Subject: servo motor to go with our 400 W drive

We make servo drives for packaging and assembly machines. To sell with them we need an AC servo motor with built-in position feedback, about 100,000 a year.

It must give 400 W: 1.27 N m continuously at 3000 rpm, 3.82 N m at peak, and 5000 rpm at most. The drive runs on 200 to 230 V and supplies 2.6 A continuously, 7.8 A at peak. The continuous rating applies in air of 0 to 40 °C, with the motor bolted to an aluminium plate of 250 x 250 x 6 mm. The axes reverse all day, so keep rotor inertia under 0.35 kg cm². They are horizontal and need no holding without power. We want at least 1,000,000 counts a turn, over 5 V and an RS-485 pair.

It mounts on the usual 60 mm square flange: four M5 cap screws on a 70 mm circle, put in from behind with a straight key, and a 50 h7 register, 3 mm high. The shaft is 14 h6, ends 30 mm from the face, and has a 5 x 5 x 20 key and an M4 end thread. It carries 196 N across, 20 mm from the face, and 68 N along. Bearings should last 20,000 h at 3000 rpm.

The body may reach 145 mm behind the face and weigh 1.8 kg. Cables may stand 15 mm proud of the square, on one side only. The body must be IP65; the plugs need not be. Both leads need at least 250 mm of jacket and end in 4.2 mm pitch plugs, four-pole for power and earth, nine-pole for feedback. Fitters will pull and twist them.

Our plant and its regular suppliers cover machining, moulding, casting, forging, presswork, sintering, extrusion, sheet metal, winding, heat treatment, coating and electronics, and we buy standard parts from catalogues.

**Design reasoning**

## What the ratings ask

1.27 N m at 3000 rpm is 399 W. The shaft load sits 30.5 mm ahead of the front bearing's centre, and the bearings are 85.5 mm apart. The front one therefore carries 196 × 116 / 85.5 = 266 N, the rear one 70 N. Inertia, body length and the frame together fix the rotor.

## Choices that shape the motor

| Question | Chosen | Rejected, and why |
|---|---|---|
| Rotor diameter | 28 mm over the magnets, 54.6 mm stack | 34 mm at equal torque: the active part's inertia grows from 0.23 to 0.34 kg cm², and the whole rotor's to 0.41. 24 mm: the stack grows by 20 mm and the body to 150 mm |
| Stator | Star of teeth inside a separate yoke ring | One-piece sheets wound by needle: finished coils stand 0.33 mm apart, which leaves no lane for a needle |
| Body | Aluminium tube between two end pieces | Steel tube: its 67 cm³ would add 0.35 kg and bring the motor to 1.95 kg |
| Feedback | Optical unit on its own bearings | On-axis magnetic chip: 17 bits is 131,072 counts. Disc straight on the motor shaft: heat moves it too far, see below |

A brake is left out, since the axes hold no load.

## Twelve teeth, ten poles

At the 29 mm bore the rated torque needs a shear of 1.27 / (2π × 0.0145² × 0.0546) = 17.6 kPa. I use N48SH magnets, 2.95 mm thick, with a 0.5 mm gap to the bore. Each coil has 44 turns of 0.5 mm wire, and four in series make a phase of 2.0 Ω. My estimate is 1.39 N m at 2.6 A and 3.89 N m at 7.8 A, still to be tested. At 5000 rpm the back voltage between lines is about 0.535 × 524 / √3 = 162 V, which leaves 38 V of a 200 V supply for the winding's own drop.

Twelve teeth and ten poles cog every 6 degrees. The magnets stand in two rows 3 degrees apart, so the rows' main cogging cancels. At 5000 rpm each 4.1 g magnet pulls outward with 14 N; epoxy and a glass wrap hold it.

Coils are wound on loose bobbins and slid onto the teeth from outside. The hot yoke then closes the star. Bobbins and slot film are class B, 130 °C.

## Holding the stator in aluminium

The yoke is 0.07 mm larger than its 55 mm bore. With the motor 80 K warmer, aluminium outgrows steel by 55 × 11e-6 × 80 = 0.05 mm. A bore at the top of H7 then has no grip left, so retaining compound backs the shrink fit.

Four M3 x 95 screws clamp flange, tube and rear shield. At 0.5 N m each gives about 830 N. Friction at 27 mm radius holds 4 × 830 × 0.15 × 0.027 = 13 N m, against 3.82 N m.

The tube's corner reliefs have a 4.5 mm radius round each M5 axis, which gives an 8.5 mm cap head 0.25 mm all round.

## Shaft and bearings

A 6202 in front locates the rotor. A 6001 slides at the rear under a 40 N wave washer. With 68 N outward plus the preload, the front load is 0.56 × 266 + 2 × 108 = 365 N. Against 7.65 kN that gives about 50,000 h at 3000 rpm; a slim 6802 would last under 2,000 h. Bending at the front bearing is 196 × 30.5 / 331 mm³ = 18 MPa. The circlip groove beside it sees 196 × 25 / 287 mm³ = 17 MPa, and perhaps three times that at its sharp corners, still light for C45, whose bending fatigue limit is about 250 MPa.

The 35 mm bearing can't pass the 29 mm stator bore. The flange is therefore separate, and enters from the front with the rotor. A retainer clamps the outer ring. It lies 6.3 mm from the magnets, so it is of non-magnetic stainless steel.

## Keeping the motor's heat out of the optics

The disc sits 108 mm behind the front bearing. Warmed by 60 K, shaft and housing differ there by 108 × 11e-6 × 60 = 0.07 mm, while the optical gap must stay within 0.12 to 0.18 mm. The encoder therefore has two 688 bearings of its own and rides on the shaft's 6 mm stub. A 0.3 mm spring frame stops it turning and gives along the shaft. The disc has 2500 lines; dividing each by 512 gives 1,280,000 counts. A microcontroller on the back of the encoder board does this, and a transceiver beside it drives the RS-485 pair. Three coarse tracks give the commutation.

## Sealing and leads

O-rings of 1.5 mm sit in 1.2 mm glands on the three spigots, a 20% squeeze. An FKM lip runs on a hardened track, at 3.9 m/s at 5000 rpm. Gaskets under the two cable boxes are squeezed from 1 to 0.8 mm.

Each lead has a crimped ferrule whose square flange drops into a pocket in its box, so pull and twist stop there. The feedback lead leaves at 45 degrees, because the power box stands 19 mm ahead. Its hairpin inside the cover lets it be plugged in before the cover closes. The earth core ends on bare housing metal and has a loop of slack, so it would be the last to be pulled.

## Pieces, materials and processes

At 100,000 a year, dies and moulds are justified for most pieces.

| Piece | Material | Process, and what it asks |
|---|---|---|
| Housing | 6063-T6 | Extruded with its screw channels; constant section, then bored |
| Front flange, encoder body | A380 | Die-cast with draft; seats turned |
| Seal cap, rear shield, encoder cover | A380 | Die-cast, painted, then turned |
| Bearing retainer | 304 | Stamped, recessed on a lathe |
| Yoke, tooth and rotor sheets, 156 each | M270-35A, 0.35 mm | Stamped, bonded |
| Bobbins | PBT-GF30 V0 | Moulded over their pins |
| Shaft | C45 | Turned, milled, track hardened, ground |
| Balance rings | Brass C260 | Stamped |
| Encoder hub | 6061-T6 | Turned, milled |
| Encoder spring mount | 301 | Stamped flat |
| Encoder and connection boards | FR4 | Etched |
| Cable boxes | PA6-GF30 V0 | Moulded; part at the rim |
| Gaskets, grommets | NBR | Moulded between plates |

Bearings, seals, magnets, wire, film, glass, chips, ferrules, plugs, screws and the hot-surface sign are bought.

## Assembly and service

1. Wind the bobbins, fill the star, close it with the hot yoke, and solder the connection board.
2. Drop the stator into the heated housing. Bring the power cores in through the window and solder them.
3. Build the rotor, press flange and front bearing onto it, fit circlip and cap, and guide it in from the front.
4. Fit the shield and the tie screws.
5. Screw on the bench-built encoder and plug it in. Lock the rotor with direct current, turn the encoder to its track edge, and clamp it.
6. Close cover and boxes, then fit oil seal and key, and stick on the hot-surface sign.

The retainer has its own screws, so the seal cap comes off without freeing the bearing.

## Check against the brief

| Target | Verdict |
|---|---|
| 1.27 / 3.82 N m | To be tested; estimate 1.39 / 3.89. The peak has only 2% in hand; if it falls short, the stack must grow |
| 5000 rpm on 200 V | Back voltage 162 V by calculation; torque at that speed to be tested |
| Continuous rating at 40 °C | To be tested. Copper loss is 3 × 2.6² × 2.0 × 1.38 = 56 W hot; I estimate 117 °C in the winding, against 130 °C for class B; the heat path on a bright plate has to be worked out before release |
| Inertia under 0.35 kg cm² | About 0.30 by estimate: 0.23 for the active part, the rest for end rings, bearing rings, shaft ends and hub |
| 1,000,000 counts, 5 V, RS-485 | 1,280,000 by design, over 5 V and an RS-485 pair; the regulator and small parts round the two chips are not drawn, and accuracy is to be tested |
| Flange, shaft, key, M5 access | Met: holes on 70 mm; register 49.99 ± 0.008 mm, within 50 h7, and 3 mm high; shaft 13.995 ± 0.004 mm, within 14 h6, ending at 30 mm; key 5 x 5 x 20; M4; cap heads clear by 0.25 mm |
| 20,000 h bearings | Met for fatigue, about 50,000 h; grease life when hot to be worked out from the bearing maker's data, then tested |
| 145 mm body | Met, 130.7 mm |
| 1.8 kg | Met, 1.6 kg |
| 15 mm proud, one side | Met, 12.3 mm |
| IP65 body | To be tested |
| 250 mm leads, plugs | Met, about 270 mm of jacket |
| Pull and twist on leads | To be tested |

Weak spots that stay open:

- On a bright plate the housing may reach 100 °C, which leaves the NBR seals nothing in hand. An anodised plate brings it to about 86 °C. Either you confirm such a plate, or these seals must change to FKM.
- The winding has no temperature sensor. Only your drive's overload trip guards it, so please confirm that it can be set to this motor; if not, a sensor must be added.
- The spring mount's endurance isn't shown. Its stress from run-out and heat must be calculated, then proven by test.

At 86 to 100 °C the housing burns a hand, and that I don't accept. It therefore carries a 25 mm hot-surface sign between power box and flange, on the cable side, so that nothing stands proud of the other three. A sign doesn't stop a hand, so the manual must call for a guard wherever the housing can be touched; whether your machines have room for one is still to be answered.

design.py (build123d, millimetres) builds the pieces and their assembly, and ends with product, the parts list, where each made piece names the folder of its shop programs. Its other words: bodies: what moves as one, the first standing still; joins: how the copies of a body hold; joints: a tree, each at 0 in the pose drawn; cables: drawn only; order: each copy with the way it comes from, and how far; show: about six seconds of the product at work; stands: false if it is held, hung or bolted down; mounted: what a wall, door or bench holds; in_place: wound, tied or threaded where it sits; yearly: how many are made in a year; spec: the ratings, loads, sizes and flows of such a product; drives: what moves each axis; tolerances: datums, sizes and fits that matter, by piece. Part 1 of 3:

FILE: design.py
"""400 W AC servo motor, 60 mm frame: 12 teeth, 10 poles, optical encoder, no brake."""

import math

from build123d import *


# Stations (.._AT) are measured along the shaft from the mounting face, positive toward the shaft's end.
FRAME = 60
BODY_LENGTH = 130.7
FLANGE_T = 7.5
SHIELD_AT, SHIELD_T = -94, 4
COVER_AT = SHIELD_AT - SHIELD_T
HOUSING_L = -SHIELD_AT - FLANGE_T
COVER_L = BODY_LENGTH + COVER_AT
FLAT_HALF, RELIEF_R, LOBE_R = 18, 4.5, 1  # flat of a side, relief round a mounting screw, blends
PORT = (16.3, 26.3)  # screw port in each of the eight lobes
M3, M3_CLEAR, M25, M25_CLEAR, M2, M2_CLEAR = 3, 3.4, 2.5, 2.9, 2, 2.4
LEAD_IN, BREAK = 0.5, 0.3  # chamfers of seats and edges
SLIP = 0.02  # play of a spigot or a bonded seat, off its diameter
MOULDED_PLAY = 0.3
GATE_W, GATE_H = 2, 1.1  # land for a moulding's gate

# Front flange: 60 mm servo flange, 4 x M5 on a 70 mm circle, boss 50 h7
BOLT_CIRCLE, BOLT_HOLE = 70, 5.5
BOLT = BOLT_CIRCLE / 2 * math.cos(math.radians(45))
BOSS_D, BOSS_H = 49.99, 3
FLANGE_CORNER, FLANGE_BLEND, FLANGE_DRAFT, FLANGE_EDGE = 3.5, 3, 1.5, 0.3
FLANGE_BREAK = 0.2  # round the rear face and its mounting holes, which stand out from the housing
RECESS_D, RECESS_AT = 48, -3.5
LIP_D = 30
HUB_END_AT = -14.8
POCKET_R, POCKET_W, POCKET_ARC, POCKET_DEPTH, POCKET_DRAFT = 21.7, 4.5, 86, 8, 3
TIE_L, TIE_THREAD, TIE_DRILL = 95, 5.3, 6.2
DOWEL, DOWEL_D, DOWEL_L, DOWEL_IN, DOWEL_HOLE, DOWEL_DEPTH = (-12.5, -27.7), 1.5, 8, 5, 1.8, 4  # a spring pin in each end of the housing clocks flange and shield

# Seal cap, oil seal and bearing retainer
CAP_D, CAP_FACE_AT, CAP_HUB_D, CAP_HUB_AT, CAP_DRAFT = 47.4, 0, 29, 1.8, 3
CAP_PILOT_H, CAP_BORE = 1, 23
CAP_SCREW_R, CAP_SCREW_AT, CAP_SINK_D, CAP_SCREW_HEAD = 20.5, -2, 6.6, 2
CAP_SCREW_L, RETAINER_SCREW_L, SUNK_HEAD, SINK_D = 6, 8, 6.72, 6.8  # cap and retainer each have their own screws
SEAL_D, SEAL_W, SEAL_DEPTH = 25, 5, 5.3  # width and seat
CAP_CORD, CAP_GLAND = 1, 1.4  # O-ring in the corner of the recess, and the legs of its triangular gland
RETAINER_D, RETAINER_BORE, RETAINER_T, RETAINER_LIP, RETAINER_PLAY = 50, 29, 2.5, 1.5, 0.2

# Bearings: bore, outside, width, inner ring's outside
FRONT_BEARING, FRONT_BEARING_AT = (15, 35, 11, 21.4), -5  # 6202
REAR_BEARING, REAR_BEARING_AT = (12, 28, 8, 17.1), -92  # 6001
RETAINER_AT = FRONT_BEARING_AT - FRONT_BEARING[2]
ENC_BEARING = (8, 16, 5, 10.6)  # 688
CLIP_GROOVE, CLIP_SLOT, CLIP_T, CLIP_B, CLIP_LUG, CLIP_LUG_W, CLIP_GAP, CLIP_HOLE = 14.3, 1.1, 1, 2.2, 3.6, 3.4, 3.3, 1.7  # DIN 471 15 x 1
REAR_PLAY, CREEP_DEPTH = 0.01, 1.25  # the rear outer ring slides, and an O-ring in its seat keeps it from creeping round
WAVE_D, WAVE_BORE, WAVE_T, WAVE_H = 27.6, 23, 0.3, 1.4  # 3.42 high when free
WAVE_AT = REAR_BEARING_AT - REAR_BEARING[2] - WAVE_H
SHIM_D, SHIM_BORE, SHIM_T = 27.9, 20, 0.2  # DIN 988, keeps the wave washer off the aluminium
SHIM_AT = WAVE_AT - SHIM_T

# Housing bores and O-rings
SMALL_SPIGOT, LARGE_SPIGOT = 53, 56
CORD, GROOVE_W, GROOVE_DEPTH, GROOVE_LAND = 1.5, 2, 1.2, 1.2
MOUTH_FLARE, MOUTH_L = 0.5, 1.4  # 20 degree lead-in for an O-ring, ISO 3601-2
WINDOW_AT, WINDOW_L, WINDOW_W = -86, 14, 6  # way for the power cores
SIGN_AT, SIGN_SIDE, SIGN_CORNER, SIGN_T = -28, 25, 1.5, 0.15  # hot-surface sign, on the side where the cables stand proud

# Stator
TEETH, SHEET = 12, 0.35
SHEETS = 156
STACK, STACK_AT = SHEETS * SHEET, -23.7
STACK_MID = STACK_AT - STACK / 2
STATOR_D, STATOR_BORE, SHRINK_FIT = 55, 29, 0.07
TOOTH_W, TOOTH_ROOT, BRIDGE = 4.2, 15.4, 0.4  # the bridges saturate, so they are as thin as the die allows
YOKE_FLAT, TENON_W, TENON_TIP, TENON_H, TENON_FIT = 24.4, 2.8, 2, 0.8, 0.02  # the tapered tenons run free while the yoke is hot
CLEAT_D, CLEATS = 1.2, 6  # grooves that align the stack
HALF_PITCH = 180 / TEETH
BOBBIN_WALL, BOBBIN_END, BOBBIN_CROWN, BOBBIN_DRAFT, NOSE_H = 0.8, 4.7, 0.06, 0.55, 1.8
BOBBIN_FILLET = 0.25  # at the roots of both flanges, no larger than the wire that lies in it
TOOTH_PLAY, STACK_PLAY, ROOT_PLAY, YOKE_PLAY = 0.2, 0.6, 0.05, 0.2  # of a bobbin: across and along its tooth, and at its two flanges
FILM_T, FILM_BEND, FILM_END, FILM_LIPS = 0.125, 0.15, 4, (2.3, 4.2)  # slot insulator; its lips end so far from the tooth's middle, for 2.4 of creepage
POST_OUT, POST_W, STANDOFF_H, STANDOFF_W = 26.1, 8.2, 1.3, 2
PIN_D, PIN_L, PIN_R, PIN_Y, PIN_DEPTH = 1, 6.5, 24.7, 3.1, 3
WIRE_D, TURNS, COIL_GAP = 0.5, 44, 0.17  # 0.56 over the enamel, in nested layers of 12, 12, 10, 6 and 4; 2 ohms a phase
BOARD_T = 1.6
RING_BOARD_D, RING_BOARD_BORE, RING_PIN_HOLE, RING_LEAD_HOLE = 53, 31, 1.2, 1.3
BOBBIN_AT = STACK_MID - STACK_PLAY / 2  # each bobbin seats on the front of its tooth, so that all posts stand level whatever the stack's length
RING_BOARD_AT = BOBBIN_AT - STACK / 2 - BOBBIN_END - STANDOFF_H
PHASE_PADS = {"U": (5.2, 18), "V": (0, 18.7), "W": (-5.2, 18)}

# Rotor; shaft end 14 h6 x 30 with a DIN 6885 key and a DIN 332 tapped centre
SHAFT_D, SHAFT_END_AT, SHAFT_STEP_AT = 13.995, 30, 3
KEY_W, KEY_L, KEYWAY_W, KEYWAY_DEPTH = 5, 20, 4.97, 3  # keyway 5 P9
END_THREAD, END_THREAD_L, END_DRILL_L, END_SINK = 4, 15, 18, 5.5
TRACK_D, SEAT_FIT = 14.94, 0.005  # the seal's track; bearing seats are k5
COLLAR_D, CORE_SEAT_D, CORE_FIT, REAR_SHOULDER_D = 19, 16, 0.06, 15  # the core's seat is knurled
LAND_D, LAND_END_AT, FLAT_Y, FLAT_L = 9, -104.5, 3.25, 2  # the flat is in line with the keyway, and clocks the encoder's hub
STUB_D, STUB_END_AT, STUB_THREAD_L, STUB_DRILL_L, STUB_SINK = 6, -115, 7.5, 10, 3.6
CORE_D, POLES, ROW_SKEW, SPACER_W, SPACER_H = 22, 10, 3, 0.55, 0.5  # ribs on the core space the magnets
MAGNET_D, MAGNET_ARC, MAGNET_EDGE, MAGNET_END_PLAY, BOND = 28, 32.5, 2.7, 0.1, 0.05
WRAP_D = 28.2
BALANCE_D, BALANCE_T = MAGNET_D, 2.5

# Rear shield, from its front seating face
SHIELD_SPIGOT_H, SHIELD_HUB_H, SHIELD_BACK, SHIELD_WEB = 4.8, 2.5, 10, 2.6
SHIELD_DRAFT, SEAM = 1.5, 0.4
SHIELD_POCKET = (17, 17.5, 23.8, 24.6)  # radii at the hub's tip and foot, the rim's foot and tip
SHIELD_HOLE = 13
RIB_R, RIB_W, RIB_TOP, RIB_DRAFT, SEAT_D, SEAT_H = 22.2, 6.4, -5.5, 5, 6.4, 2.5  # ribs and seats for the encoder's screws

# Encoder cover
COVER_DRAFT, COVER_EDGE, NOTCH_R, NOTCH_DRAFT, FRONT_NOTCH, REAR_NOTCH = 0.9, 0.6, 3.2, 3, 3.8, 4.2
COVER_BORE, COVER_INNER_DRAFT, COVER_END, COVER_MOUTH, COVER_FILLET = 52.2, 1.7, 2.5, 6.4, 1.5
COVER_SCREW_L, COVER_WINDOW = 35, 12

# Encoder, in heights above the shield's back: a unit on two bearings of its own, which rides on the shaft and is held by a spring mount
ENCODER_AT = SHIELD_AT - SHIELD_BACK
ENC_D, ENC_BORE, ENC_FLOOR, ENC_WEB, ENC_H, ENC_DRAFT, RIM_GAP = 37.8, 31.6, 8.5, 2, 17.4, 1.5, 0.4
NECK_D, NECK_FOOT, NECK_HOLE, LOWER_BEARING_H, LEDGE_D = 19.4, 1.2, 14, 2, 35.4
POST_D, POST_R, POST_ANGLES, LEG_R, LEG_ANGLES = 5, 19.5, (50, 195, 285), 16, (60, 240)
SMALL_SCREW_L, SMALL_THREAD_L, SMALL_DRILL_L, ENC_MOUNT_SCREW_L = 5, 5.4, 6.4, 6
MOUNT_T, MOUNT_W, TAB_ANGLES, TAB_W, TAB_L, TAB_TRIM = 0.3, 2.4, (160, 320), 6, 9.6, 1.9  # fits one way only; the slots trim the commutation by 5 degrees each way
MOUNT_SPAN, MOUNT_CORNER = 30, 4  # between the sides that carry the tabs, and the corners' radius, both amid the strip
SPACER_RING, GAP_SHIM = (15.9, 13, 0.5), (10, 8.1, 0.2)  # outside, bore, thickness
UPPER_BEARING_H = LOWER_BEARING_H + ENC_BEARING[2] + SPACER_RING[2]
NECK_TOP = UPPER_BEARING_H + ENC_BEARING[2]
TRACK_R, LAMP_HOLE = 13, 4.8
LAMP_D, LAMP_RIM, LAMP_RIM_T, LAMP_L, LAMP_LENS, LAMP_LEAD, LAMP_PITCH = 4.7, 5.4, 0.3, 3.9, 1.3, 1.8, 2.54  # TO-46 with a lens
HUB_FROM, HUB_WEB, HUB_RIM_D, HUB_RIM_T, HUB_SINK, HUB_SCREW_L, HUB_LUG_H, HUB_LUG_PLAY = 1, 2, 15.5, 1.3, 6, 8, 2, 0.05
DISC_D, DISC_BORE, DISC_T, DISC_H, DISC_PLAY, OPTICAL_GAP = 30, 12, 1, 14.5, 0.2, 0.15
DISC_LINES, ETCH = 100, 0.05
FINE_R, FINE_W, LINE_W, TRACK_PITCH, TRACK_W = 14.1, 1, 0.44, 0.55, 0.4
COARSE_TRACKS = [FINE_R - 0.9 - TRACK_PITCH * k for k in range(4)]  # U, V, W and the index
LOCK_ANGLE = 30  # electrical degrees from the receiver to the pole that direct current from U to V holds
DISC_TURN = -LOCK_ANGLE / (POLES / 2) - ROW_SKEW / 2  # on its hub, so that an edge of track U then lies under the receiver
MASK_H = DISC_H + DISC_T + OPTICAL_GAP
RECEIVER_W, RECEIVER_T, MASK_FROM, MASK_TO, MASK_W, MASK_T, MASK_WINDOW = 4, 0.9, 11, 17.4, 4, 0.5, 0.3
ENC_BOARD_D, ENC_BOARD_BORE, ENC_BOARD_FLAT, BOARD_NOTCH_R, LAMP_PAD_R, LAMP_PAD_HOLE = 44, 6.4, 19.4, 4.5, 19.8, 0.8
SOCKET_W, SOCKET_L, SOCKET_H, SOCKET_MOUTH, SOCKET_PITCH = 9.5, 4.05, 4.25, 18.4, 1.25  # JST GH, 5 poles
TAIL_PLUG_W, TAIL_PLUG_L, TAIL_PLUG_H, TAIL_PLUG_IN = 7.5, 5.7, 3, 3.3
CONTROLLER, CONTROLLER_SPOT, DRIVER, DRIVER_SPOT = (5, 5, 0.9), (-9, 0), (3, 3, 0.8), (0, 9)  # chips on the board's back, clear of the hub's screw

# Cable boxes: x along the shaft, z up from the rim
BOX_W, BOX_H, BOX_CORNER, BOX_EDGE, BOX_SCREW_Y, BOX_SINK_R, CABLE_H = 25, 11.5, 2.4, 0.7, 8, 2.9, 5
BOX_WALL, BOX_ROOF, BOX_INNER_DRAFT, BOX_BOSS_R, BOX_SKIN = 2.4, 1.6, 1.5, 2.7, 1.1
POWER_BOX_AT, POWER_BOX_L, POWER_BOX_DRAFT, POWER_SCREW_X, POWER_SEAT_H, POWER_CABLE_D = -78, 27, 6.5, -2.5, 8, 6.6
ENC_BOX_AT, ENC_BOX_L, ENC_BOX_DRAFT, ENC_SCREW_X, ENC_SEAT_H, ENC_BOX_CUT, ENC_CABLE_D = -120.25, 19.5, 4, 5, 8.6, 6.4, 6
POWER_SCREW_L, ENC_SCREW_L, ENC_CUT_WALL = 12, 14, 3.6
GASKET_T, GASKET_SET, BOX_FOOT_D, GASKET_HOLE = 1, 0.8, 4.8, 5.2  # free, and squeezed to the height of the box's feet
LINER_WALL, LINER_PLAY, POWER_LINER_L, ENC_LINER_L = 0.85, 0.05, 2.6, 4.8  # each gasket lines its window
FERRULE_WALL, FERRULE_L, FERRULE_RIM, FERRULE_T, CRIMP, BEADS = 0.4, 6, 0.9, 0.8, 0.4, (2.4, 4.4)  # strain relief behind each grommet
STOP_T, STOP_FOOT, STOP_PLAY, STOP_DRAFT = 1, 0.6, 0.1, 0.5  # pocket for the ferrule's square flange
GROMMET_WALL, GROMMET_NECK, GROMMET_LIP, GROMMET_T, SQUEEZE = 1, 1.5, 0.8, 1.2, 0.15
FERRULE_X = -BREAK - GROMMET_T - STOP_T - 2 * STOP_PLAY

# Earth screw, on the housing inside the power box
EARTH_AT, LUG_TURN, EARTH_SCREW_L, LUG_ROOM = (3.4, 6.9), 228, 5, (-4.1, -1.3)
LUG_D, LUG_HOLE, LUG_T, LUG_L, BARREL_D, BARREL_L = 5.7, 3.2, 0.75, 9, 3.3, 4.8
WASHER_D, WASHER_T = 6, 0.5  # ISO 7092 M3
LOCK_WASHER_D, LOCK_WASHER_BORE, LOCK_WASHER_T = 5.6, 3.1, 1  # DIN 7980 M3, pressed flat

# Plugs, 4.2 mm pitch: z along the contacts, from the housing's back
POLE_PITCH, SILO_W, SILO_L, CAVITY_W, CONTACT_L, CONTACT_T = 4.2, 3.3, 9.5, 2.4, 15, 0.3
PLUG_L, POWER_PLUG_W, ENC_PLUG_W, PLUG_RIB = 10, 10, 13.6, (3, 0.8, 0.8)  # rib: length, width, height
SHELL_W, SHELL_L, SHELL_H, CLAMP_L, CLAMP_H, SHELL_SCREW_X = 18.6, 19.5, 16, 7, 10, 6.2
NECK_W, NECK_L, SHELL_SCREW_L = 12, 1.2, 6.5
GRIP_H, GRIP_FOOT, GRIP_TOP = 0.4, 3, 2  # rib in the shell's clamp, which the screws draw into the jacket
POWER_PLUG_AT, POWER_PLUG_LIE = (0.4, -52.4, 6.6), (-29, 31, -20)  # place; heading, pitch and roll
ENC_PLUG_AT, ENC_PLUG_LIE = (47.6, -57.4, 12), (-75, 0, -36)
CORE_WIRE_D, SIGNAL_WIRE_D = 1.7, 0.8

MOTOR = Location(Plane(origin=(0, 0, FRAME / 2), x_dir=(0, 1, 0), z_dir=(1, 0, 0)))
TURN_OVER = Rot(0, 180, 0)
BASE = (Align.CENTER, Align.CENTER, Align.MIN)
TOP = (Align.CENTER, Align.CENTER, Align.MAX)


def tan(angle):
    return math.tan(math.radians(angle))


def polar(radius, angle):
    return radius * math.cos(math.radians(angle)), radius * math.sin(math.radians(angle))


def around(corners, count):
    """Points (x, y) or corners (x, y, radius), repeated evenly round the axis."""
    turns = [polar(1, 360 * k / count) for k in range(count)]
    return [(x * c - y * s, x * s + y * c, *radius) for c, s in turns for x, y, *radius in corners]


def outline(corners, plane=Plane.XY):
    """A closed sketch through corners (x, y) or (x, y, radius)."""
    points = [c[:2] for c in corners]
    if sum(a[0] * b[1] - a[1] * b[0] for a, b in zip(points, points[1:] + points[:1])) < 0:
        points.reverse()
    with BuildSketch() as sketch:
        Polygon(*points, align=None)
        for radius in sorted({c[2] for c in corners if len(c) > 2}):
            spots = [c[:2] for c in corners if c[2:] == (radius,)]
            fillet([v for v in sketch.vertices() if any(math.dist((v.X, v.Y), p) < 1e-4 for p in spots)], radius)
    return plane * sketch.sketch


def drawn_in(corners, by):
    """Anticlockwise corners (x, y, radius) with every side moved inward."""
    moved = []
    for before, (x, y, radius), after in zip(corners[-1:] + corners, corners, corners[1:] + corners):
        a, b = Vector(x - before[0], y - before[1]).normalized(), Vector(after[0] - x, after[1] - y).normalized()
        shift = Vector(0, 0, 1).cross(a + b) * (by / (1 + a.dot(b)))
        moved.append((x + shift.X, y + shift.Y, radius - math.copysign(1, a.cross(b).Z) * by))
    return moved


def drafted(corners, *rows):
    """Sections to loft, one for each row (z, how far the outline is drawn in)."""
    return [outline(drawn_in(corners, by), level(z)) for z, by in rows]


def section(corners):
    """A half section (radius, z), to revolve."""
    return outline(corners, Plane.XZ)


def level(z):
    return Plane.XY.offset(z)


def gate_land(x):
    """A small flat at the foot of a moulding's wall, where its gate is cut off."""
    with BuildPart() as land:
        with Locations((x, 0, 0)):
            Box(1, GATE_W, GATE_H, align=(Align.MIN, Align.CENTER, Align.MIN))
    return land.part


def body_corners():
    """The square section with its four corner reliefs."""
    side, wall = FRAME / 2, BOLT - RELIEF_R
    shoulder = side - (wall - FLAT_HALF)
    return around([(side, FLAT_HALF, LOBE_R), (shoulder, wall, LOBE_R), (wall, wall, RELIEF_R), (wall, shoulder, LOBE_R), (FLAT_HALF, side, LOBE_R)], 4)


def flange_corners():
    side = FRAME / 2
    return around([(side, side - FLANGE_CORNER, FLANGE_BLEND), (side - FLANGE_CORNER, side, FLANGE_BLEND)], 4)


def spigot(bore, root, tip):
    """Outside of a spigot with its O-ring groove, from root to tip."""
    r, floor, way = (bore - SLIP) / 2, bore / 2 - GROOVE_DEPTH, math.copysign(1, tip - root)
    near, far = root + way * GROOVE_LAND, root + way * (GROOVE_LAND + GROOVE_W)
    return [(r, root), (r, near), (floor, near), (floor, far), (r, far), (r, tip - way * BREAK), (r - BREAK, tip)]


def mouth(bore, z, way):
    """The lead-in of a bore that takes an O-ring, from its face at z."""
    return [(bore / 2 + MOUTH_FLARE, z), (bore / 2, z + way * MOUTH_L)]


TIE_PORTS = around([(-PORT[0], PORT[1])], 4)
COVER_PORTS = around([PORT], 4)
BOLT_HOLES = around([(BOLT, BOLT)], 4)
CAP_ANGLES = (90, 210, 330)
CAP_SCREWS = [polar(CAP_SCREW_R, a) for a in CAP_ANGLES]
TOOTH_ANGLES = [HALF_PITCH * (2 * k + 1) for k in range(TEETH)]
RIB_ANGLES = [180 - a for a in TAB_ANGLES]
POWER_SCREWS = [(POWER_SCREW_X, -BOX_SCREW_Y), (POWER_SCREW_X, BOX_SCREW_Y)]
ENC_SCREWS = [(ENC_SCREW_X, -BOX_SCREW_Y), (-ENC_SCREW_X, BOX_SCREW_Y)]
CLEAT_HOLES = around([((STATOR_D + SHRINK_FIT) / 2, 0)], CLEATS)


# ---------------------------------------------------------------- frame


def flange_pockets():
    """Three pockets that core the hub out between the screws."""
    with BuildPart() as pockets:
        with BuildSketch(level(HUB_END_AT - 1)):
            for angle in CAP_ANGLES:
                with BuildLine(mode=Mode.PRIVATE) as middle:
                    CenterArc((0, 0), POCKET_R, angle + 60 - POCKET_ARC / 2, POCKET_ARC)
                SlotArc(middle.wire(), POCKET_W)
        extrude(amount=POCKET_DEPTH + 1, taper=POCKET_DRAFT)
        fillet(pockets.edges().group_by(Axis.Z)[-1], 1)
    return pockets.part


def flange_plate(stock=0):
    """The square plate, chamfered round both faces; with stock, as cast, its rear edge is still square."""
    with BuildPart() as plate:
        slope = tan(FLANGE_DRAFT)
        lean = (FLANGE_T - FLANGE_EDGE) * slope
        rear = [(-FLANGE_T - stock, -stock * slope)] if stock else [(-FLANGE_T, FLANGE_BREAK), (FLANGE_BREAK - FLANGE_T, FLANGE_BREAK * slope)]
        loft(drafted(flange_corners(), *rear, (-FLANGE_EDGE, lean), (stock, lean + FLANGE_EDGE + stock)), ruled=True)
    return plate.part


def make_front_flange():
    seat, boss, recess = FRONT_BEARING[1] / 2, BOSS_D / 2, RECESS_D / 2
    with BuildPart() as flange:
        add(flange_plate())
        revolve(section([(0, BOSS_H), (boss - BREAK, BOSS_H), (boss, BOSS_H - BREAK), (boss, 0), (0, 0)]), Axis.Z)
        revolve(section([(0, -FLANGE_T), *spigot(SMALL_SPIGOT, -FLANGE_T, HUB_END_AT), (0, HUB_END_AT)]), Axis.Z)
        bore = [(recess, BOSS_H), (recess, RECESS_AT), (LIP_D / 2 + BREAK, RECESS_AT), (LIP_D / 2, RECESS_AT - BREAK), (LIP_D / 2, FRONT_BEARING_AT),
                (seat, FRONT_BEARING_AT), (seat, HUB_END_AT + LEAD_IN), (seat + LEAD_IN, HUB_END_AT)]
        revolve(section([(0, BOSS_H), *bore, (0, HUB_END_AT)]), Axis.Z, mode=Mode.SUBTRACT)
        add(flange_pockets(), mode=Mode.SUBTRACT)
        with Locations(*BOLT_HOLES):
            CounterSinkHole(BOLT_HOLE / 2, BOLT_HOLE / 2 + FLANGE_EDGE, FLANGE_T, 90)
        with Locations(*[(x, y, -FLANGE_T) for x, y in BOLT_HOLES]):
            Cone(BOLT_HOLE / 2 + FLANGE_BREAK, BOLT_HOLE / 2, FLANGE_BREAK, align=BASE, mode=Mode.SUBTRACT)
        with Locations(*CAP_SCREWS):
            Hole(M3 / 2)
        with Locations((*DOWEL, -FLANGE_T)):
            Cylinder(DOWEL_HOLE / 2, DOWEL_DEPTH, align=BASE, mode=Mode.SUBTRACT)
        with Locations(*[(x, y, -FLANGE_T) for x, y in TIE_PORTS]):
            Cylinder(M3 / 2, TIE_THREAD, align=BASE, mode=Mode.SUBTRACT)
            Cylinder((M3 - 0.5) / 2, TIE_DRILL, align=BASE, mode=Mode.SUBTRACT)
    return flange.part


def cap_sinks():
    """Seats for the screw heads, open to the rim."""
    with BuildPart() as sinks:
        with BuildSketch(level(CAP_HUB_AT)):
            with PolarLocations(CAP_SCREW_R + CAP_SINK_D / 2, len(CAP_ANGLES), CAP_ANGLES[0]):
                SlotCenterToCenter(CAP_SINK_D, CAP_SINK_D)
        extrude(amount=CAP_SCREW_AT - CAP_HUB_AT, taper=CAP_DRAFT)
    return sinks.part


def cap_face():
    """The cast front of the cap, from its rim to the top of its hub."""
    rim = CAP_D / 2 - (CAP_FACE_AT - RECESS_AT) * tan(CAP_DRAFT)
    return [(rim, CAP_FACE_AT, 0.5), (CAP_HUB_D / 2 + 0.4, CAP_FACE_AT, 0.8), (CAP_HUB_D / 2, CAP_HUB_AT, 0.5)]


def cap_gland():
    """The 45 degree chamfer that presses the O-ring into the corner of the flange's recess."""
    foot = RECESS_D / 2 - CAP_GLAND
    rise = (CAP_D / 2 - foot) / (1 + tan(CAP_DRAFT))
    return [(foot, RECESS_AT), (foot + rise, RECESS_AT + rise)]


def make_seal_cap():
    seat, pilot, end = SEAL_D / 2, (LIP_D - SLIP) / 2, RECESS_AT - CAP_PILOT_H
    with BuildPart() as cap:
        revolve(section([*cap_gland(), *cap_face(), (seat + BREAK, CAP_HUB_AT), (seat, CAP_HUB_AT - LEAD_IN), (seat, CAP_HUB_AT - SEAL_DEPTH),
                         (CAP_BORE / 2, CAP_HUB_AT - SEAL_DEPTH), (CAP_BORE / 2, end), (pilot - BREAK, end), (pilot, end + BREAK), (pilot, RECESS_AT)]), Axis.Z)
        add(cap_sinks(), mode=Mode.SUBTRACT)
        with Locations(*CAP_SCREWS):
            Hole(M3_CLEAR / 2)
    return cap.part


def make_bearing_retainer():
    """Its recess takes the end of the outer ring, and its lip clamps it."""
    with BuildPart() as retainer:
        add(ring(RETAINER_D, RETAINER_BORE, RETAINER_T))
        with Locations((0, 0, RETAINER_LIP)):
            Cylinder((FRONT_BEARING[1] + RETAINER_PLAY) / 2, RETAINER_T, align=BASE, mode=Mode.SUBTRACT)
        with Locations(*[Pos(x, y) * TURN_OVER for x, y in CAP_SCREWS]):
            CounterSinkHole(M3_CLEAR / 2, SINK_D / 2, counter_sink_angle=90)
    return retainer.part


def housing_bore():
    """The stepped bore from the rear end: shield's seat, stator's seat, flange's seat."""
    front, rear = STACK_AT + FLANGE_T, STACK_AT + FLANGE_T - STACK
    return [*mouth(LARGE_SPIGOT, -HOUSING_L, 1), (LARGE_SPIGOT / 2, rear - 1), (STATOR_D / 2, rear), (STATOR_D / 2, front), (SMALL_SPIGOT / 2, front), *mouth(SMALL_SPIGOT, 0, -1)[::-1]]


def make_housing():
    with BuildPart() as housing:
        extrude(outline(body_corners()), -HOUSING_L)
        revolve(section([(0, -HOUSING_L), *housing_bore(), (0, 0)]), Axis.Z, mode=Mode.SUBTRACT)
        with Locations(*TIE_PORTS, *COVER_PORTS):
            Hole(M3_CLEAR / 2)
        with BuildSketch(Plane.ZX.offset(FRAME / 2)):
            with Locations((WINDOW_AT + FLANGE_T, 0)):
                SlotOverall(WINDOW_L, WINDOW_W, rotation=90)
            with Locations(*[(POWER_BOX_AT + FLANGE_T + x, y) for x, y in POWER_SCREWS]):
                Circle(M25 / 2)
            with Locations((POWER_BOX_AT + FLANGE_T + EARTH_AT[0], EARTH_AT[1])):
                Circle(M3 / 2)
        extrude(amount=-FRAME / 4, mode=Mode.SUBTRACT)
        with Locations((*DOWEL, 0), (*DOWEL, -HOUSING_L)):
            Cylinder(DOWEL_D / 2, 2 * DOWEL_IN, mode=Mode.SUBTRACT)
    return housing.part


def make_warning_sign():
    """A triangle with three waves over a bar, which are printed."""
    wave = [(0.5 * math.sin(math.radians(45 * k)), 0.75 * k - 2.5) for k in range(9)]
    stroke = [(x + 0.45, y) for x, y in wave] + [(x - 0.45, y) for x, y in wave[::-1]]
    with BuildPart() as sign:
        extrude(outline(around([(0, SIGN_SIDE / math.sqrt(3), SIGN_CORNER)], 3)), SIGN_T)
        with BuildSketch(level(SIGN_T)):
            with Locations((0, -4.2)):
                Rectangle(11, 1)
            with GridLocations(3, 0, 3, 1):
                Polygon(*stroke, align=None)
        extrude(amount=-ETCH, mode=Mode.SUBTRACT)
    return sign.part


def shield_rim(stock=0):
    """The shield's plate, chamfered toward both seams."""
    with BuildPart() as rim:
        lean = (SHIELD_T - 2 * SEAM) * tan(SHIELD_DRAFT)
        loft(drafted(body_corners(), (stock, SEAM + stock), (-SEAM, 0), (SEAM - SHIELD_T, lean), (-SHIELD_T - stock, lean + SEAM + stock)), ruled=True)
    return rim.part


def shield_pocket():
    """The ring-shaped pocket round the bearing hub, with two ribs left standing for the encoder's screws."""
    hub_tip, hub_foot, rim_foot, rim_tip = SHIELD_POCKET
    floor, mouth = SHIELD_WEB - SHIELD_BACK, SHIELD_SPIGOT_H + 1
    with BuildPart() as pocket:
        revolve(section([(hub_tip, mouth), (hub_foot, floor), (rim_foot, floor), (rim_tip, mouth)]), Axis.Z)
        with BuildSketch(level(RIB_TOP)):
            for angle in RIB_ANGLES:
                with Locations(polar(RIB_R, angle)):
                    Rectangle(2 * RIB_W, RIB_W, rotation=angle)
        extrude(amount=floor - RIB_TOP - 1, taper=-RIB_DRAFT, mode=Mode.SUBTRACT)
        fillet(pocket.edges().group_by(Axis.Z)[0], 1)
    return pocket.part


def encoder_seats(stock=0):
    """Two bosses, blended into the shield's back."""
    r, foot, high = SEAT_D / 2, -SHIELD_BACK, SEAT_H + stock
    with BuildPart() as seat:
        revolve(section([(0, foot + 1), (r + 0.6, foot + 1), (r + 0.6, foot), (r, foot, 0.5), (r - high * tan(RIB_DRAFT), foot - high), (0, foot - high)]), Axis.Z)
    with BuildPart() as seats:
        with Locations(*[polar(RIB_R, a) for a in RIB_ANGLES]):
            add(seat.part)
    return seats.part


def creep_groove():
    """Floor radius, front and back of the O-ring's groove amid the bearing's seat."""
    middle = REAR_BEARING_AT - REAR_BEARING[2] / 2 - SHIELD_AT
    return REAR_BEARING[1] / 2 + CREEP_DEPTH, middle + GROOVE_W / 2, middle - GROOVE_W / 2


def make_rear_shield():
    seat, floor, hub = (REAR_BEARING[1] + REAR_PLAY) / 2, SHIM_AT - SHIELD_AT, sum(SHIELD_POCKET[1:3]) / 2
    groove, front, back = creep_groove()
    with BuildPart() as shield:
        add(shield_rim())
        revolve(section([(0, SHIELD_HUB_H), (hub, SHIELD_HUB_H), (hub, SHIELD_SPIGOT_H), *spigot(LARGE_SPIGOT, 0, SHIELD_SPIGOT_H)[::-1],
                         *spigot(SMALL_SPIGOT, -SHIELD_T, -SHIELD_BACK), (0, -SHIELD_BACK)]), Axis.Z)
        revolve(section([(0, SHIELD_HUB_H), (seat + LEAD_IN, SHIELD_HUB_H), (seat, SHIELD_HUB_H - LEAD_IN), (seat, front), (groove, front), (groove, back), (seat, back),
                         (seat, floor), (SHIELD_HOLE / 2, floor), (SHIELD_HOLE / 2, -SHIELD_BACK), (0, -SHIELD_BACK)]), Axis.Z, mode=Mode.SUBTRACT)
        add(shield_pocket(), mode=Mode.SUBTRACT)
        add(encoder_seats())
        with Locations(*TIE_PORTS):
            Hole(M3_CLEAR / 2)
        with Locations(DOWEL):
            Hole(DOWEL_HOLE / 2)
        with Locations(*COVER_PORTS, *[polar(RIB_R, a) for a in RIB_ANGLES]):
            Hole(M3 / 2)
    return shield.part


def cover_notches(ports, floor, depth):
    """Room for the screw heads, open to both sides of each lobe."""
    with BuildPart() as notches:
        for port in ports:
            x, y = (v + math.copysign(NOTCH_R, v) for v in port)
            corners = [(x + u, y + v, NOTCH_R) for u, v in around([(2 * NOTCH_R, 2 * NOTCH_R)], 4)]
            loft(drafted(corners, (floor, 0), (floor + depth, -abs(depth) * tan(NOTCH_DRAFT))), ruled=True)
    return notches.part


def cover_casting(stock=0):
    """The cover before its mouth and holes are cut; z = 0 is its rim."""
    floor = COVER_END - COVER_L
    with BuildPart() as cover:
        lean = (COVER_L - COVER_EDGE) * tan(COVER_DRAFT)
        loft(drafted(body_corners(), (stock, -stock * tan(COVER_DRAFT)), (COVER_EDGE - COVER_L, lean), (-COVER_L, lean + COVER_EDGE / 2)), ruled=True)
        revolve(section([(0, 1), (COVER_BORE / 2 + tan(COVER_INNER_DRAFT), 1), (COVER_BORE / 2 + floor * tan(COVER_INNER_DRAFT), floor, COVER_FILLET), (0, floor)]),
                Axis.Z, mode=Mode.SUBTRACT)
        add(cover_notches(TIE_PORTS, -FRONT_NOTCH, FRONT_NOTCH + 1), mode=Mode.SUBTRACT)
        add(cover_notches(COVER_PORTS, REAR_NOTCH - COVER_L, -REAR_NOTCH - 1), mode=Mode.SUBTRACT)
    return cover.part


def cover_top():
    """The drafted top of the cover under the encoder box, in the cover's coordinates."""
    z = ENC_BOX_AT - COVER_AT
    return Plane(origin=(0, FRAME / 2 + z * tan(COVER_DRAFT), z), x_dir=(0, tan(COVER_DRAFT), 1), z_dir=(0, 1, -tan(COVER_DRAFT)))


def make_encoder_cover():
    with BuildPart() as cover:
        add(cover_casting())
        revolve(section([(0, 0), *mouth(SMALL_SPIGOT, 0, -1), (SMALL_SPIGOT / 2, -COVER_MOUTH), (0, -COVER_MOUTH)]), Axis.Z, mode=Mode.SUBTRACT)
        with Locations(*COVER_PORTS):
            Hole(M3_CLEAR / 2)
        with BuildSketch(cover_top().offset(1)):
            Circle(COVER_WINDOW / 2)
            with Locations(*ENC_SCREWS):
                Circle(M25 / 2)
        extrude(amount=-FRAME / 4, mode=Mode.SUBTRACT)
    return cover.part


# ---------------------------------------------------------------- stator


def tooth_corners():
    """Twelve teeth with their tenons, joined by thin bridges at the bore."""
    half = TOOTH_W / 2
    side = [(TOOTH_ROOT, half), (YOKE_FLAT, half), (YOKE_FLAT, (TENON_W + TENON_FIT) / 2), (YOKE_FLAT + TENON_H, (TENON_TIP + TENON_FIT) / 2, 0.25)]
    return around([(x, -y, *r) for x, y, *r in side] + side[::-1] + [(*polar(STATOR_BORE / 2 + BRIDGE - 0.05, HALF_PITCH), 0.8)], TEETH)


def yoke_corners():
    """The yoke's inside: a flat and a notch for each tooth."""
    half, tip, corner = TENON_W / 2, TENON_TIP / 2, YOKE_FLAT * tan(HALF_PITCH)
    return around([(YOKE_FLAT, -half), (YOKE_FLAT + TENON_H, -tip, 0.2), (YOKE_FLAT + TENON_H, tip, 0.2), (YOKE_FLAT, half), (YOKE_FLAT, corner, 1)], TEETH)


def make_tooth_lamination():
    with BuildPart() as sheet:
        extrude(outline(tooth_corners()), SHEET)
        Hole(STATOR_BORE / 2)
    return sheet.part


def make_yoke_lamination():
    with BuildPart() as sheet:
        with BuildSketch():
            Circle((STATOR_D + SHRINK_FIT) / 2)
            add(outline(yoke_corners()), mode=Mode.SUBTRACT)
            with Locations(*CLEAT_HOLES):
                Circle(CLEAT_D / 2, mode=Mode.SUBTRACT)
        extrude(amount=SHEET)
    return sheet.part


BOBBIN_IN, BOBBIN_OUT = TOOTH_ROOT + ROOT_PLAY, YOKE_FLAT - YOKE_PLAY
TUBE_WALL = BOBBIN_WALL + (BOBBIN_OUT - BOBBIN_IN) / 2 * tan(BOBBIN_DRAFT)
TUBE_W, TUBE_L = TOOTH_W + TOOTH_PLAY + 2 * TUBE_WALL, STACK + STACK_PLAY + 2 * TUBE_WALL
POST_TOP = -STACK / 2 - BOBBIN_END


def slot_side(x):
    """How far a coil and its flanges reach from the tooth's middle."""
    return x * tan(HALF_PITCH) - COIL_GAP


def tube_rims(part):
    """The edges that run round the bobbin's tube, at both ends of the winding space."""
    return [e for e in part.edges() if e.bounding_box().size.X < BOBBIN_WALL and abs(e.center().Y) < TUBE_W / 2 + 0.01 and abs(e.center().Z) < TUBE_L / 2 + 0.01]


def make_bobbin():
    """Tooth along x, z = 0 amid its window, pin post at the rear, and at the front a nose that leads the yoke on."""
    window = TOOTH_W + TOOTH_PLAY, STACK + STACK_PLAY
    with BuildPart() as bobbin:
        for face, way in ((BOBBIN_IN, 1), (BOBBIN_OUT, -1)):
            back = face + way * BOBBIN_WALL
            foot, edge = slot_side(min(face, back)), slot_side(back)
            extrude(outline([(face, -foot), (face, foot), (back, edge), (back + way * BOBBIN_CROWN, 0), (back, -edge)]), -POST_TOP, both=True)
        with BuildSketch(Plane.YZ.offset(BOBBIN_IN)):
            RectangleRounded(TUBE_W, TUBE_L, BOBBIN_WALL)
        extrude(amount=BOBBIN_OUT - BOBBIN_IN)
        fillet(tube_rims(bobbin), BOBBIN_FILLET)
        with BuildSketch(Plane.YZ.offset(BOBBIN_OUT)):
            Rectangle(*window)
        extrude(amount=BOBBIN_IN - BOBBIN_OUT, taper=-BOBBIN_DRAFT, mode=Mode.SUBTRACT)
        with BuildSketch(Plane.YZ.offset(BOBBIN_IN + BREAK)):
            Rectangle(*window)
        extrude(amount=-BREAK, taper=-45, mode=Mode.SUBTRACT)
        nose = [(BOBBIN_OUT, -POST_TOP), (YOKE_FLAT - ROOT_PLAY, -POST_TOP - NOSE_H), (YOKE_FLAT - ROOT_PLAY, -POST_TOP - NOSE_H - 1), (BOBBIN_OUT, -POST_TOP - NOSE_H - 1.2)]
        extrude(section(nose), POST_W / 2, both=True)
        lead_in = [(BOBBIN_OUT - BREAK, -POST_TOP), (YOKE_FLAT - ROOT_PLAY, -POST_TOP), nose[1]]
        extrude(section(lead_in), slot_side(BOBBIN_OUT), both=True, mode=Mode.SUBTRACT)
        with Locations((BOBBIN_OUT, 0, POST_TOP)):
            Box(POST_OUT - BOBBIN_OUT, POST_W, BOBBIN_END - STACK_PLAY, align=(Align.MIN, Align.CENTER, Align.MIN))
            Box(POST_OUT - BOBBIN_OUT, STANDOFF_W, STANDOFF_H, align=(Align.MIN, Align.CENTER, Align.MAX))
        with Locations((PIN_R, -PIN_Y, POST_TOP), (PIN_R, PIN_Y, POST_TOP)):
            Cylinder(PIN_D / 2, PIN_DEPTH, align=BASE, mode=Mode.SUBTRACT)
    return bobbin.part


def make_slot_insulator():
    """A folded film over one side of a coil; its lips hook behind both flanges, and close the slot toward iron and the next phase."""
    inner, outer, over = BOBBIN_IN - FILM_T, BOBBIN_OUT + FILM_T, FILM_T / math.cos(math.radians(HALF_PITCH))
    inside = [(BOBBIN_IN, FILM_LIPS[0]), *((x, slot_side(x), FILM_BEND) for x in (BOBBIN_IN, BOBBIN_OUT)), (BOBBIN_OUT, FILM_LIPS[1])]
    outside = [(outer, FILM_LIPS[1]), *((x, slot_side(x) + over, FILM_BEND + FILM_T) for x in (outer, inner)), (inner, FILM_LIPS[0])]
    with BuildPart() as film:
        extrude(outline(inside + outside), STACK / 2 + FILM_END, both=True)
    return film.part


def make_bobbin_pin():
    with BuildPart() as pin:
        Cylinder(PIN_D / 2, PIN_L, align=TOP)
    return pin.part


def make_coil():
    """The winding fills its share of both slots; its two ends are wrapped round the pins."""
    clear = BOBBIN_WALL + BOBBIN_CROWN
    inner, outer = BOBBIN_IN + clear, BOBBIN_OUT - clear
    tail, eye = outer - WIRE_D, POST_TOP - STANDOFF_H / 2
    with BuildPart() as coil:
        for x in (inner, outer):
            build = slot_side(x) - TUBE_W / 2
            with BuildSketch(Plane.YZ.offset(x)):
                RectangleRounded(TUBE_W + 2 * build, TUBE_L + 2 * build, BOBBIN_WALL + build)
        loft(ruled=True)
        with BuildSketch(Plane.YZ):
            RectangleRounded(TUBE_W, TUBE_L, BOBBIN_WALL)
        extrude(amount=YOKE_FLAT, mode=Mode.SUBTRACT)
        fillet(tube_rims(coil), BOBBIN_FILLET)
        for y in (-PIN_Y, PIN_Y):
            with Locations((tail, y, eye)):
                Cylinder(WIRE_D / 2, BOBBIN_END - BOBBIN_WALL, align=BASE)
            with Locations(((tail + PIN_R - WIRE_D) / 2, y, eye)):
                Box(PIN_R - tail + WIRE_D / 2, 1.2 * WIRE_D, WIRE_D)
            with Locations((PIN_R, y, eye)):
                Cylinder(PIN_D / 2 + WIRE_D, 2 * WIRE_D)
                Cylinder(PIN_D / 2, 2 * WIRE_D, mode=Mode.SUBTRACT)
    return coil.part


def board_pins():
    """Both pins of each bobbin in turn, as they meet the connection board."""
    return around([polar(math.hypot(PIN_R, PIN_Y), HALF_PITCH + way * math.degrees(math.atan2(PIN_Y, PIN_R))) for way in (-1, 1)], TEETH)


def make_connection_board():
    with BuildPart() as board:
        with BuildSketch():
            Circle(RING_BOARD_D / 2)
            Circle(RING_BOARD_BORE / 2, mode=Mode.SUBTRACT)
            with Locations(*board_pins()):
                Circle(RING_PIN_HOLE / 2, mode=Mode.SUBTRACT)
            with Locations(*PHASE_PADS.values()):
                Circle(RING_LEAD_HOLE / 2, mode=Mode.SUBTRACT)
        extrude(amount=BOARD_T)
    return board.part


# ---------------------------------------------------------------- rotor

COLLAR_END_AT = STACK_AT + BALANCE_T
CORE_END_AT = STACK_AT - STACK - BALANCE_T - LEAD_IN
STUB_AT = REAR_BEARING_AT - REAR_BEARING[2]
CLIP_AT = FRONT_BEARING_AT + CLIP_SLOT
SHAFT_STEPS = [  # diameter, from, to
    (SHAFT_D, SHAFT_END_AT, SHAFT_STEP_AT),
    (TRACK_D, SHAFT_STEP_AT, CLIP_AT),
    (FRONT_BEARING[0] + SEAT_FIT, CLIP_AT, RETAINER_AT),
    (COLLAR_D, RETAINER_AT, COLLAR_END_AT),
    (CORE_SEAT_D, COLLAR_END_AT, CORE_END_AT),
    (REAR_SHOULDER_D, CORE_END_AT, REAR_BEARING_AT),
    (REAR_BEARING[0] + SEAT_FIT, REAR_BEARING_AT, STUB_AT - LEAD_IN),
    (LAND_D, STUB_AT - LEAD_IN, LAND_END_AT),
    (STUB_D - SLIP / 2, LAND_END_AT, STUB_END_AT),
]


def shaft_profile(steps=SHAFT_STEPS):
    """The outside from front to rear, with a lead-in at each step that something is pushed over."""
    points = []
    for k, (d, start, end) in enumerate(steps):
        before, after = steps[k - 1][0] if k else 0, steps[k + 1][0] if k + 1 < len(steps) else 0
        lead = lambda other: 0 if d - other < 0.5 else LEAD_IN if other == 0 else BREAK
        points += [(d / 2 - lead(before), start), (d / 2, start - lead(before))] if lead(before) else [(d / 2, start)]
        points += [(d / 2, end + lead(after)), (d / 2 - lead(after), end)] if lead(after) else [(d / 2, end)]
    return points


def tapped_centre(thread, pitch, thread_l, drill_l, sink):
    """Half section (radius, depth) of a tapped hole with a 60 degree centre."""
    core = (thread - pitch) / 2
    return [(0, 0), (sink / 2, 0), (thread / 2, (sink - thread) / 2 / tan(30)), (thread / 2, thread_l), (core, thread_l), (core, drill_l), (0, drill_l + core / tan(59))]


def make_shaft():
    with BuildPart() as shaft:
        revolve(section([(0, SHAFT_END_AT), *shaft_profile(), (0, STUB_END_AT)]), Axis.Z)
        revolve(section([(r, SHAFT_END_AT - z) for r, z in tapped_centre(END_THREAD, 0.7, END_THREAD_L, END_DRILL_L, END_SINK)]), Axis.Z, mode=Mode.SUBTRACT)
        revolve(section([(r, STUB_END_AT + z) for r, z in tapped_centre(M3, 0.5, STUB_THREAD_L, STUB_DRILL_L, STUB_SINK)]), Axis.Z, mode=Mode.SUBTRACT)
        add(ring(COLLAR_D, CLIP_GROOVE, CLIP_SLOT).moved(Pos(0, 0, FRONT_BEARING_AT)), mode=Mode.SUBTRACT)
        with Locations((0, FLAT_Y, LAND_END_AT)):
            Box(LAND_D, LAND_D, FLAT_L, align=(Align.CENTER, Align.MIN, Align.MIN), mode=Mode.SUBTRACT)
        with BuildSketch(Plane.ZX.offset(round(SHAFT_D) / 2 - KEYWAY_DEPTH)):
            with Locations((SHAFT_END_AT, 0)):
                SlotOverall(2 * KEY_L, KEYWAY_W)
        extrude(amount=KEY_W, mode=Mode.SUBTRACT)
    return shaft.part


def make_key():
    """One end round, one square; z = 0 is its underside, x = 0 the square end."""
    with BuildPart() as key:
        with BuildSketch():
            SlotOverall(2 * KEY_L, KEY_W)
            split(bisect_by=Plane.YZ, keep=Keep.BOTTOM)
        extrude(amount=KEY_W)
        chamfer(key.edges().filter_by(Plane.XY), 0.25)
    return key.part


def ring(outside, bore, thickness):
    with BuildPart() as part:
        with BuildSketch():
            Circle(outside / 2)
            Circle(bore / 2, mode=Mode.SUBTRACT)
        extrude(amount=thickness)
    return part.part


def rotor_outline():
    """A round with a rib between each two magnets."""
    with BuildSketch() as sketch:
        Circle(CORE_D / 2)
        with PolarLocations(CORE_D / 2, POLES, 180 / POLES):
            RectangleRounded(2 * SPACER_H, SPACER_W, 0.2)
    return sketch.sketch


def make_rotor_lamination():
    with BuildPart() as sheet:
        extrude(rotor_outline(), SHEET)
        Hole((CORE_SEAT_D - CORE_FIT) / 2)
    return sheet.part


def make_balance_ring():
    return ring(BALANCE_D, CORE_SEAT_D - CORE_FIT, BALANCE_T)


def make_magnet():
    """An arc segment that thins toward its edges, against cogging."""
    seat, half = CORE_D / 2 + BOND, MAGNET_ARC / 2
    with BuildPart() as magnet:
        with BuildSketch():
            with BuildLine():
                under = ThreePointArc(polar(seat, -half), (seat, 0), polar(seat, half))
                crown = ThreePointArc(polar(seat + MAGNET_EDGE, -half), (MAGNET_D / 2, 0), polar(seat + MAGNET_EDGE, half))
                Line(under @ 0, crown @ 0)
                Line(under @ 1, crown @ 1)
            make_face()
        extrude(amount=STACK / 2 - 2 * MAGNET_END_PLAY, dir=(0, 0, 1))
    return magnet.part


def make_magnet_wrap():
    return ring(WRAP_D, MAGNET_D, STACK + 2 * BALANCE_T)


def balls(size):
    """Radius of a bearing's ball circle, and of a ball."""
    return (size[0] + size[1]) / 4, 0.15 * (size[1] - size[0])

def make_inner_ring(size):
    (bore, _, width, land), (circle, ball) = size, balls(size)
    with BuildPart() as inner:
        add(ring(land, bore, width))
        chamfer(inner.edges().filter_by(GeomType.CIRCLE).sort_by(SortBy.RADIUS)[:2], BREAK)
        with Locations((0, 0, width / 2)):
            Torus(circle, ball + 0.02, mode=Mode.SUBTRACT)
    return inner.part


def make_outer_ring(size):
    """The outer ring with the balls and both shields."""
    (_, outside, width, land), (circle, ball) = size, balls(size)
    rim, race, lip = outside / 2, 2 * circle - land / 2, land / 2 + 0.05
    face = [(rim, BREAK), (rim - BREAK, 0), (race + 0.5, 0), (race + 0.5, BREAK), (lip, BREAK), (lip, 0.8), (race, 0.8)]
    with BuildPart() as outer:
        revolve(section(face + [(r, width - z) for r, z in face[::-1]]), Axis.Z)
        with Locations((0, 0, width / 2)):
            Torus(circle, ball)  # the row of balls in its cage
    return outer.part


def make_circlip():
    """The ring thins toward its lugs, which have holes for the pliers."""
    inner, across = CLIP_GROOVE / 2, (CLIP_GAP + CLIP_LUG_W) / 2
    down = math.sqrt((inner + CLIP_LUG - CLIP_HOLE) ** 2 - across**2)
    with BuildPart() as clip:
        with BuildSketch() as flat:
            with Locations((0, 0.2 * CLIP_B)):
                Circle(inner + 0.8 * CLIP_B)
            with Locations((-across, -0.6 * inner), (across, -0.6 * inner)):
                Rectangle(CLIP_LUG_W, inner + CLIP_LUG, align=(Align.CENTER, Align.MAX))
            Circle(inner + CLIP_LUG, mode=Mode.INTERSECT)
            Circle(inner, mode=Mode.SUBTRACT)
            Rectangle(CLIP_GAP, inner + 2 * CLIP_LUG, align=(Align.CENTER, Align.MAX), mode=Mode.SUBTRACT)
            fillet(flat.vertices(), BREAK)
            with Locations((-across, -down), (across, -down)):
                Circle(CLIP_HOLE / 2, mode=Mode.SUBTRACT)
        extrude(amount=CLIP_T)
    return clip.part


def make_spring_pin():
    with BuildPart() as pin:
        Cylinder(DOWEL_D / 2, DOWEL_L, align=TOP)
        chamfer(pin.edges().filter_by(GeomType.CIRCLE), 0.35, 0.15)
        Hole(DOWEL_D / 2 - 0.3)
        with Locations((0, -DOWEL_D / 2)):
            Box(0.18, DOWEL_D, DOWEL_L, align=TOP, mode=Mode.SUBTRACT)
    return pin.part


def make_oil_seal():
    """The air side, with its dust lip and ring groove, lies on z = 0."""
    shaft, rim = TRACK_D / 2, SEAL_D / 2
    with BuildPart() as seal:
        revolve(section([(rim - BREAK, 0), (rim, -BREAK), (rim, -SEAL_W), (rim - 1, -SEAL_W), (rim - 1, -2.2), (shaft + 1.9, -2.2), (shaft + 1.9, -4.5), (shaft + 0.7, -4.5),
                         (shaft, -3.7), (shaft + 0.9, -1.6), (shaft, -0.5), (shaft, -0.2), (shaft + 1.9, 0), (shaft + 2.1, -1.1), (rim - 1.7, -1.1), (rim - 1.5, 0)]), Axis.Z)
    return seal.part


def make_wave_washer():
    wave = (WAVE_H - WAVE_T) / 2
    edge = lambda radius: Edge.make_spline([(*polar(radius, a), wave + wave * math.cos(math.radians(3 * a))) for a in range(0, 360, 10)], periodic=True)
    with BuildPart() as washer:
        extrude(Face.make_surface_from_curves(edge(WAVE_BORE / 2), edge(WAVE_D / 2)), WAVE_T, dir=(0, 0, 1))
    return washer.part


def make_shim():
    return ring(SHIM_D, SHIM_BORE, SHIM_T)


def make_o_ring(middle, cord=CORD):
    with BuildPart() as o_ring:
        Torus(middle / 2, cord / 2)
    return o_ring.part


# ---------------------------------------------------------------- encoder

STUB_H = ENCODER_AT - STUB_END_AT
HUB_TOP = DISC_H + DISC_T + LEAD_IN
LEG_FOOT = SEAT_H + MOUNT_T
POSTS, LEGS = [polar(POST_R, a) for a in POST_ANGLES], [polar(LEG_R, a) for a in LEG_ANGLES]


def hub_outside():
    """From the disc's pilot down to the end of the lug."""
    pilot, seat, shoulder, end = (DISC_BORE - DISC_PLAY) / 2, (ENC_BEARING[0] - SLIP) / 2, NECK_TOP + GAP_SHIM[2], HUB_FROM - HUB_LUG_H
    return [(pilot - BREAK, HUB_TOP), (pilot, HUB_TOP - BREAK), (pilot, DISC_H), (HUB_RIM_D / 2, DISC_H), (HUB_RIM_D / 2, DISC_H - HUB_RIM_T),
            (GAP_SHIM[0] / 2, DISC_H - HUB_RIM_T), (GAP_SHIM[0] / 2, shoulder), (seat, shoulder), (seat, end + BREAK), (seat - BREAK, end)]


def hub_bore():
    """From the end of the lug up to the floor that is drawn onto the shaft's end."""
    return [(STUB_D / 2 + 0.2, HUB_FROM - HUB_LUG_H), (STUB_D / 2 + 0.2, HUB_FROM), (STUB_D / 2, HUB_FROM + LEAD_IN), (STUB_D / 2, STUB_H)]


def make_encoder_hub():
    """The encoder's hollow shaft; a lug at its open end lies on the flat of the motor's shaft."""
    with BuildPart() as hub:
        revolve(section([*hub_outside(), *hub_bore(), (0, STUB_H), (0, HUB_TOP)]), Axis.Z)
        with Locations((0, 0, HUB_TOP)):
            CounterBoreHole(M3_CLEAR / 2, HUB_SINK / 2, HUB_TOP - STUB_H - HUB_WEB)
        with Locations((0, FLAT_Y + HUB_LUG_PLAY, HUB_FROM)):
            Box(LAND_D, LAND_D, HUB_LUG_H, align=(Align.CENTER, Align.MAX, Align.MAX), mode=Mode.SUBTRACT)
    return hub.part


def make_code_disc():
    """A fine outer track, three commutation tracks a third of a pole pair apart in the winding's sequence, and the index."""
    pair = 720 / POLES
    with BuildPart() as disc:
        add(ring(DISC_D, DISC_BORE, DISC_T))
        with BuildSketch(level(DISC_T)):
            with PolarLocations(FINE_R, DISC_LINES):
                Rectangle(FINE_W, LINE_W)
            for phase, radius in enumerate(COARSE_TRACKS[:3]):
                for k in range(POLES // 2):
                    with BuildLine(mode=Mode.PRIVATE) as middle:
                        CenterArc((0, 0), radius, pair * (k - phase / 3), pair / 2)
                    SlotArc(middle.wire(), TRACK_W)
            with Locations((COARSE_TRACKS[3], 0)):
                Rectangle(TRACK_W, LINE_W)
        extrude(amount=-ETCH, mode=Mode.SUBTRACT)
    return disc.part


def make_encoder_mask():
    """A window over each coarse track, and four over the fine one, a quarter of a line out of step with each other."""
    with BuildPart() as mask:
        with Locations((MASK_FROM, 0)):
            Box(MASK_TO - MASK_FROM, MASK_W, MASK_T, align=(Align.MIN, Align.CENTER, Align.MIN))
        with BuildSketch():
            with Locations(*[(radius, 0) for radius in COARSE_TRACKS]):
                Rectangle(MASK_WINDOW, MASK_WINDOW)
            step = 0.75 * 360 / DISC_LINES
            with PolarLocations(FINE_R, 4, -1.5 * step, 4 * step):
                Rectangle(FINE_W - 0.2, LINE_W)
        extrude(amount=ETCH, mode=Mode.SUBTRACT)
    return mask.part


def encoder_casting(stock=0):
    """A cup with a neck for the bearings, three posts for the board and two legs for the mount."""
    neck, floor, top, lean = NECK_D / 2, ENC_FLOOR + ENC_WEB, ENC_H - RIM_GAP, tan(ENC_DRAFT)
    foot = NECK_FOOT - stock
    with BuildPart() as casting:
        revolve(section([(0, foot), (neck - (ENC_FLOOR - foot) * lean, foot), (neck, ENC_FLOOR, 0.5), (ENC_D / 2, ENC_FLOOR), (ENC_D / 2 - (top - ENC_FLOOR) * lean, top),
                         (ENC_BORE / 2 + 2 * (top - floor) * lean, top), (ENC_BORE / 2, floor, 0.4), (neck, floor, 0.8), (neck - 0.2, NECK_TOP), (0, NECK_TOP)]), Axis.Z)
        for spots, height in ((POSTS, ENC_H - ENC_FLOOR), (LEGS, LEG_FOOT - ENC_FLOOR)):
            with BuildSketch(level(ENC_FLOOR)):
                with Locations(*spots):
                    Circle(POST_D / 2 + abs(height) * lean)
            extrude(amount=height + math.copysign(stock, height), taper=ENC_DRAFT)
    return casting.part


def encoder_seat_bore():
    seat = (ENC_BEARING[1] + SLIP) / 2
    return [(seat + BREAK, NECK_TOP), (seat, NECK_TOP - BREAK), (seat, LOWER_BEARING_H)]


def make_encoder_body():
    """The bearings' seat and the mask's ledge are turned in one chucking, and set the optical gap."""
    with BuildPart() as body:
        add(encoder_casting())
        revolve(section([(0, NECK_TOP), *encoder_seat_bore(), (NECK_HOLE / 2, LOWER_BEARING_H), (NECK_HOLE / 2, NECK_FOOT), (0, NECK_FOOT)]), Axis.Z, mode=Mode.SUBTRACT)
        with Locations((0, 0, MASK_H)):
            Cylinder(LEDGE_D / 2, ENC_H - MASK_H, align=BASE, mode=Mode.SUBTRACT)
        with Locations((TRACK_R, 0)):
            Hole(LAMP_HOLE / 2)
        with Locations(*[Pos(x, y, ENC_H) for x, y in POSTS], *[Pos(x, y, LEG_FOOT) * TURN_OVER for x, y in LEGS]):
            Cylinder(M2 / 2, SMALL_THREAD_L, align=TOP, mode=Mode.SUBTRACT)
            Cylinder((M2 - 0.4) / 2, SMALL_DRILL_L, align=TOP, mode=Mode.SUBTRACT)
    return body.part


def make_bearing_spacer():
    return ring(*SPACER_RING)


def make_gap_shim():
    return ring(*GAP_SHIM)
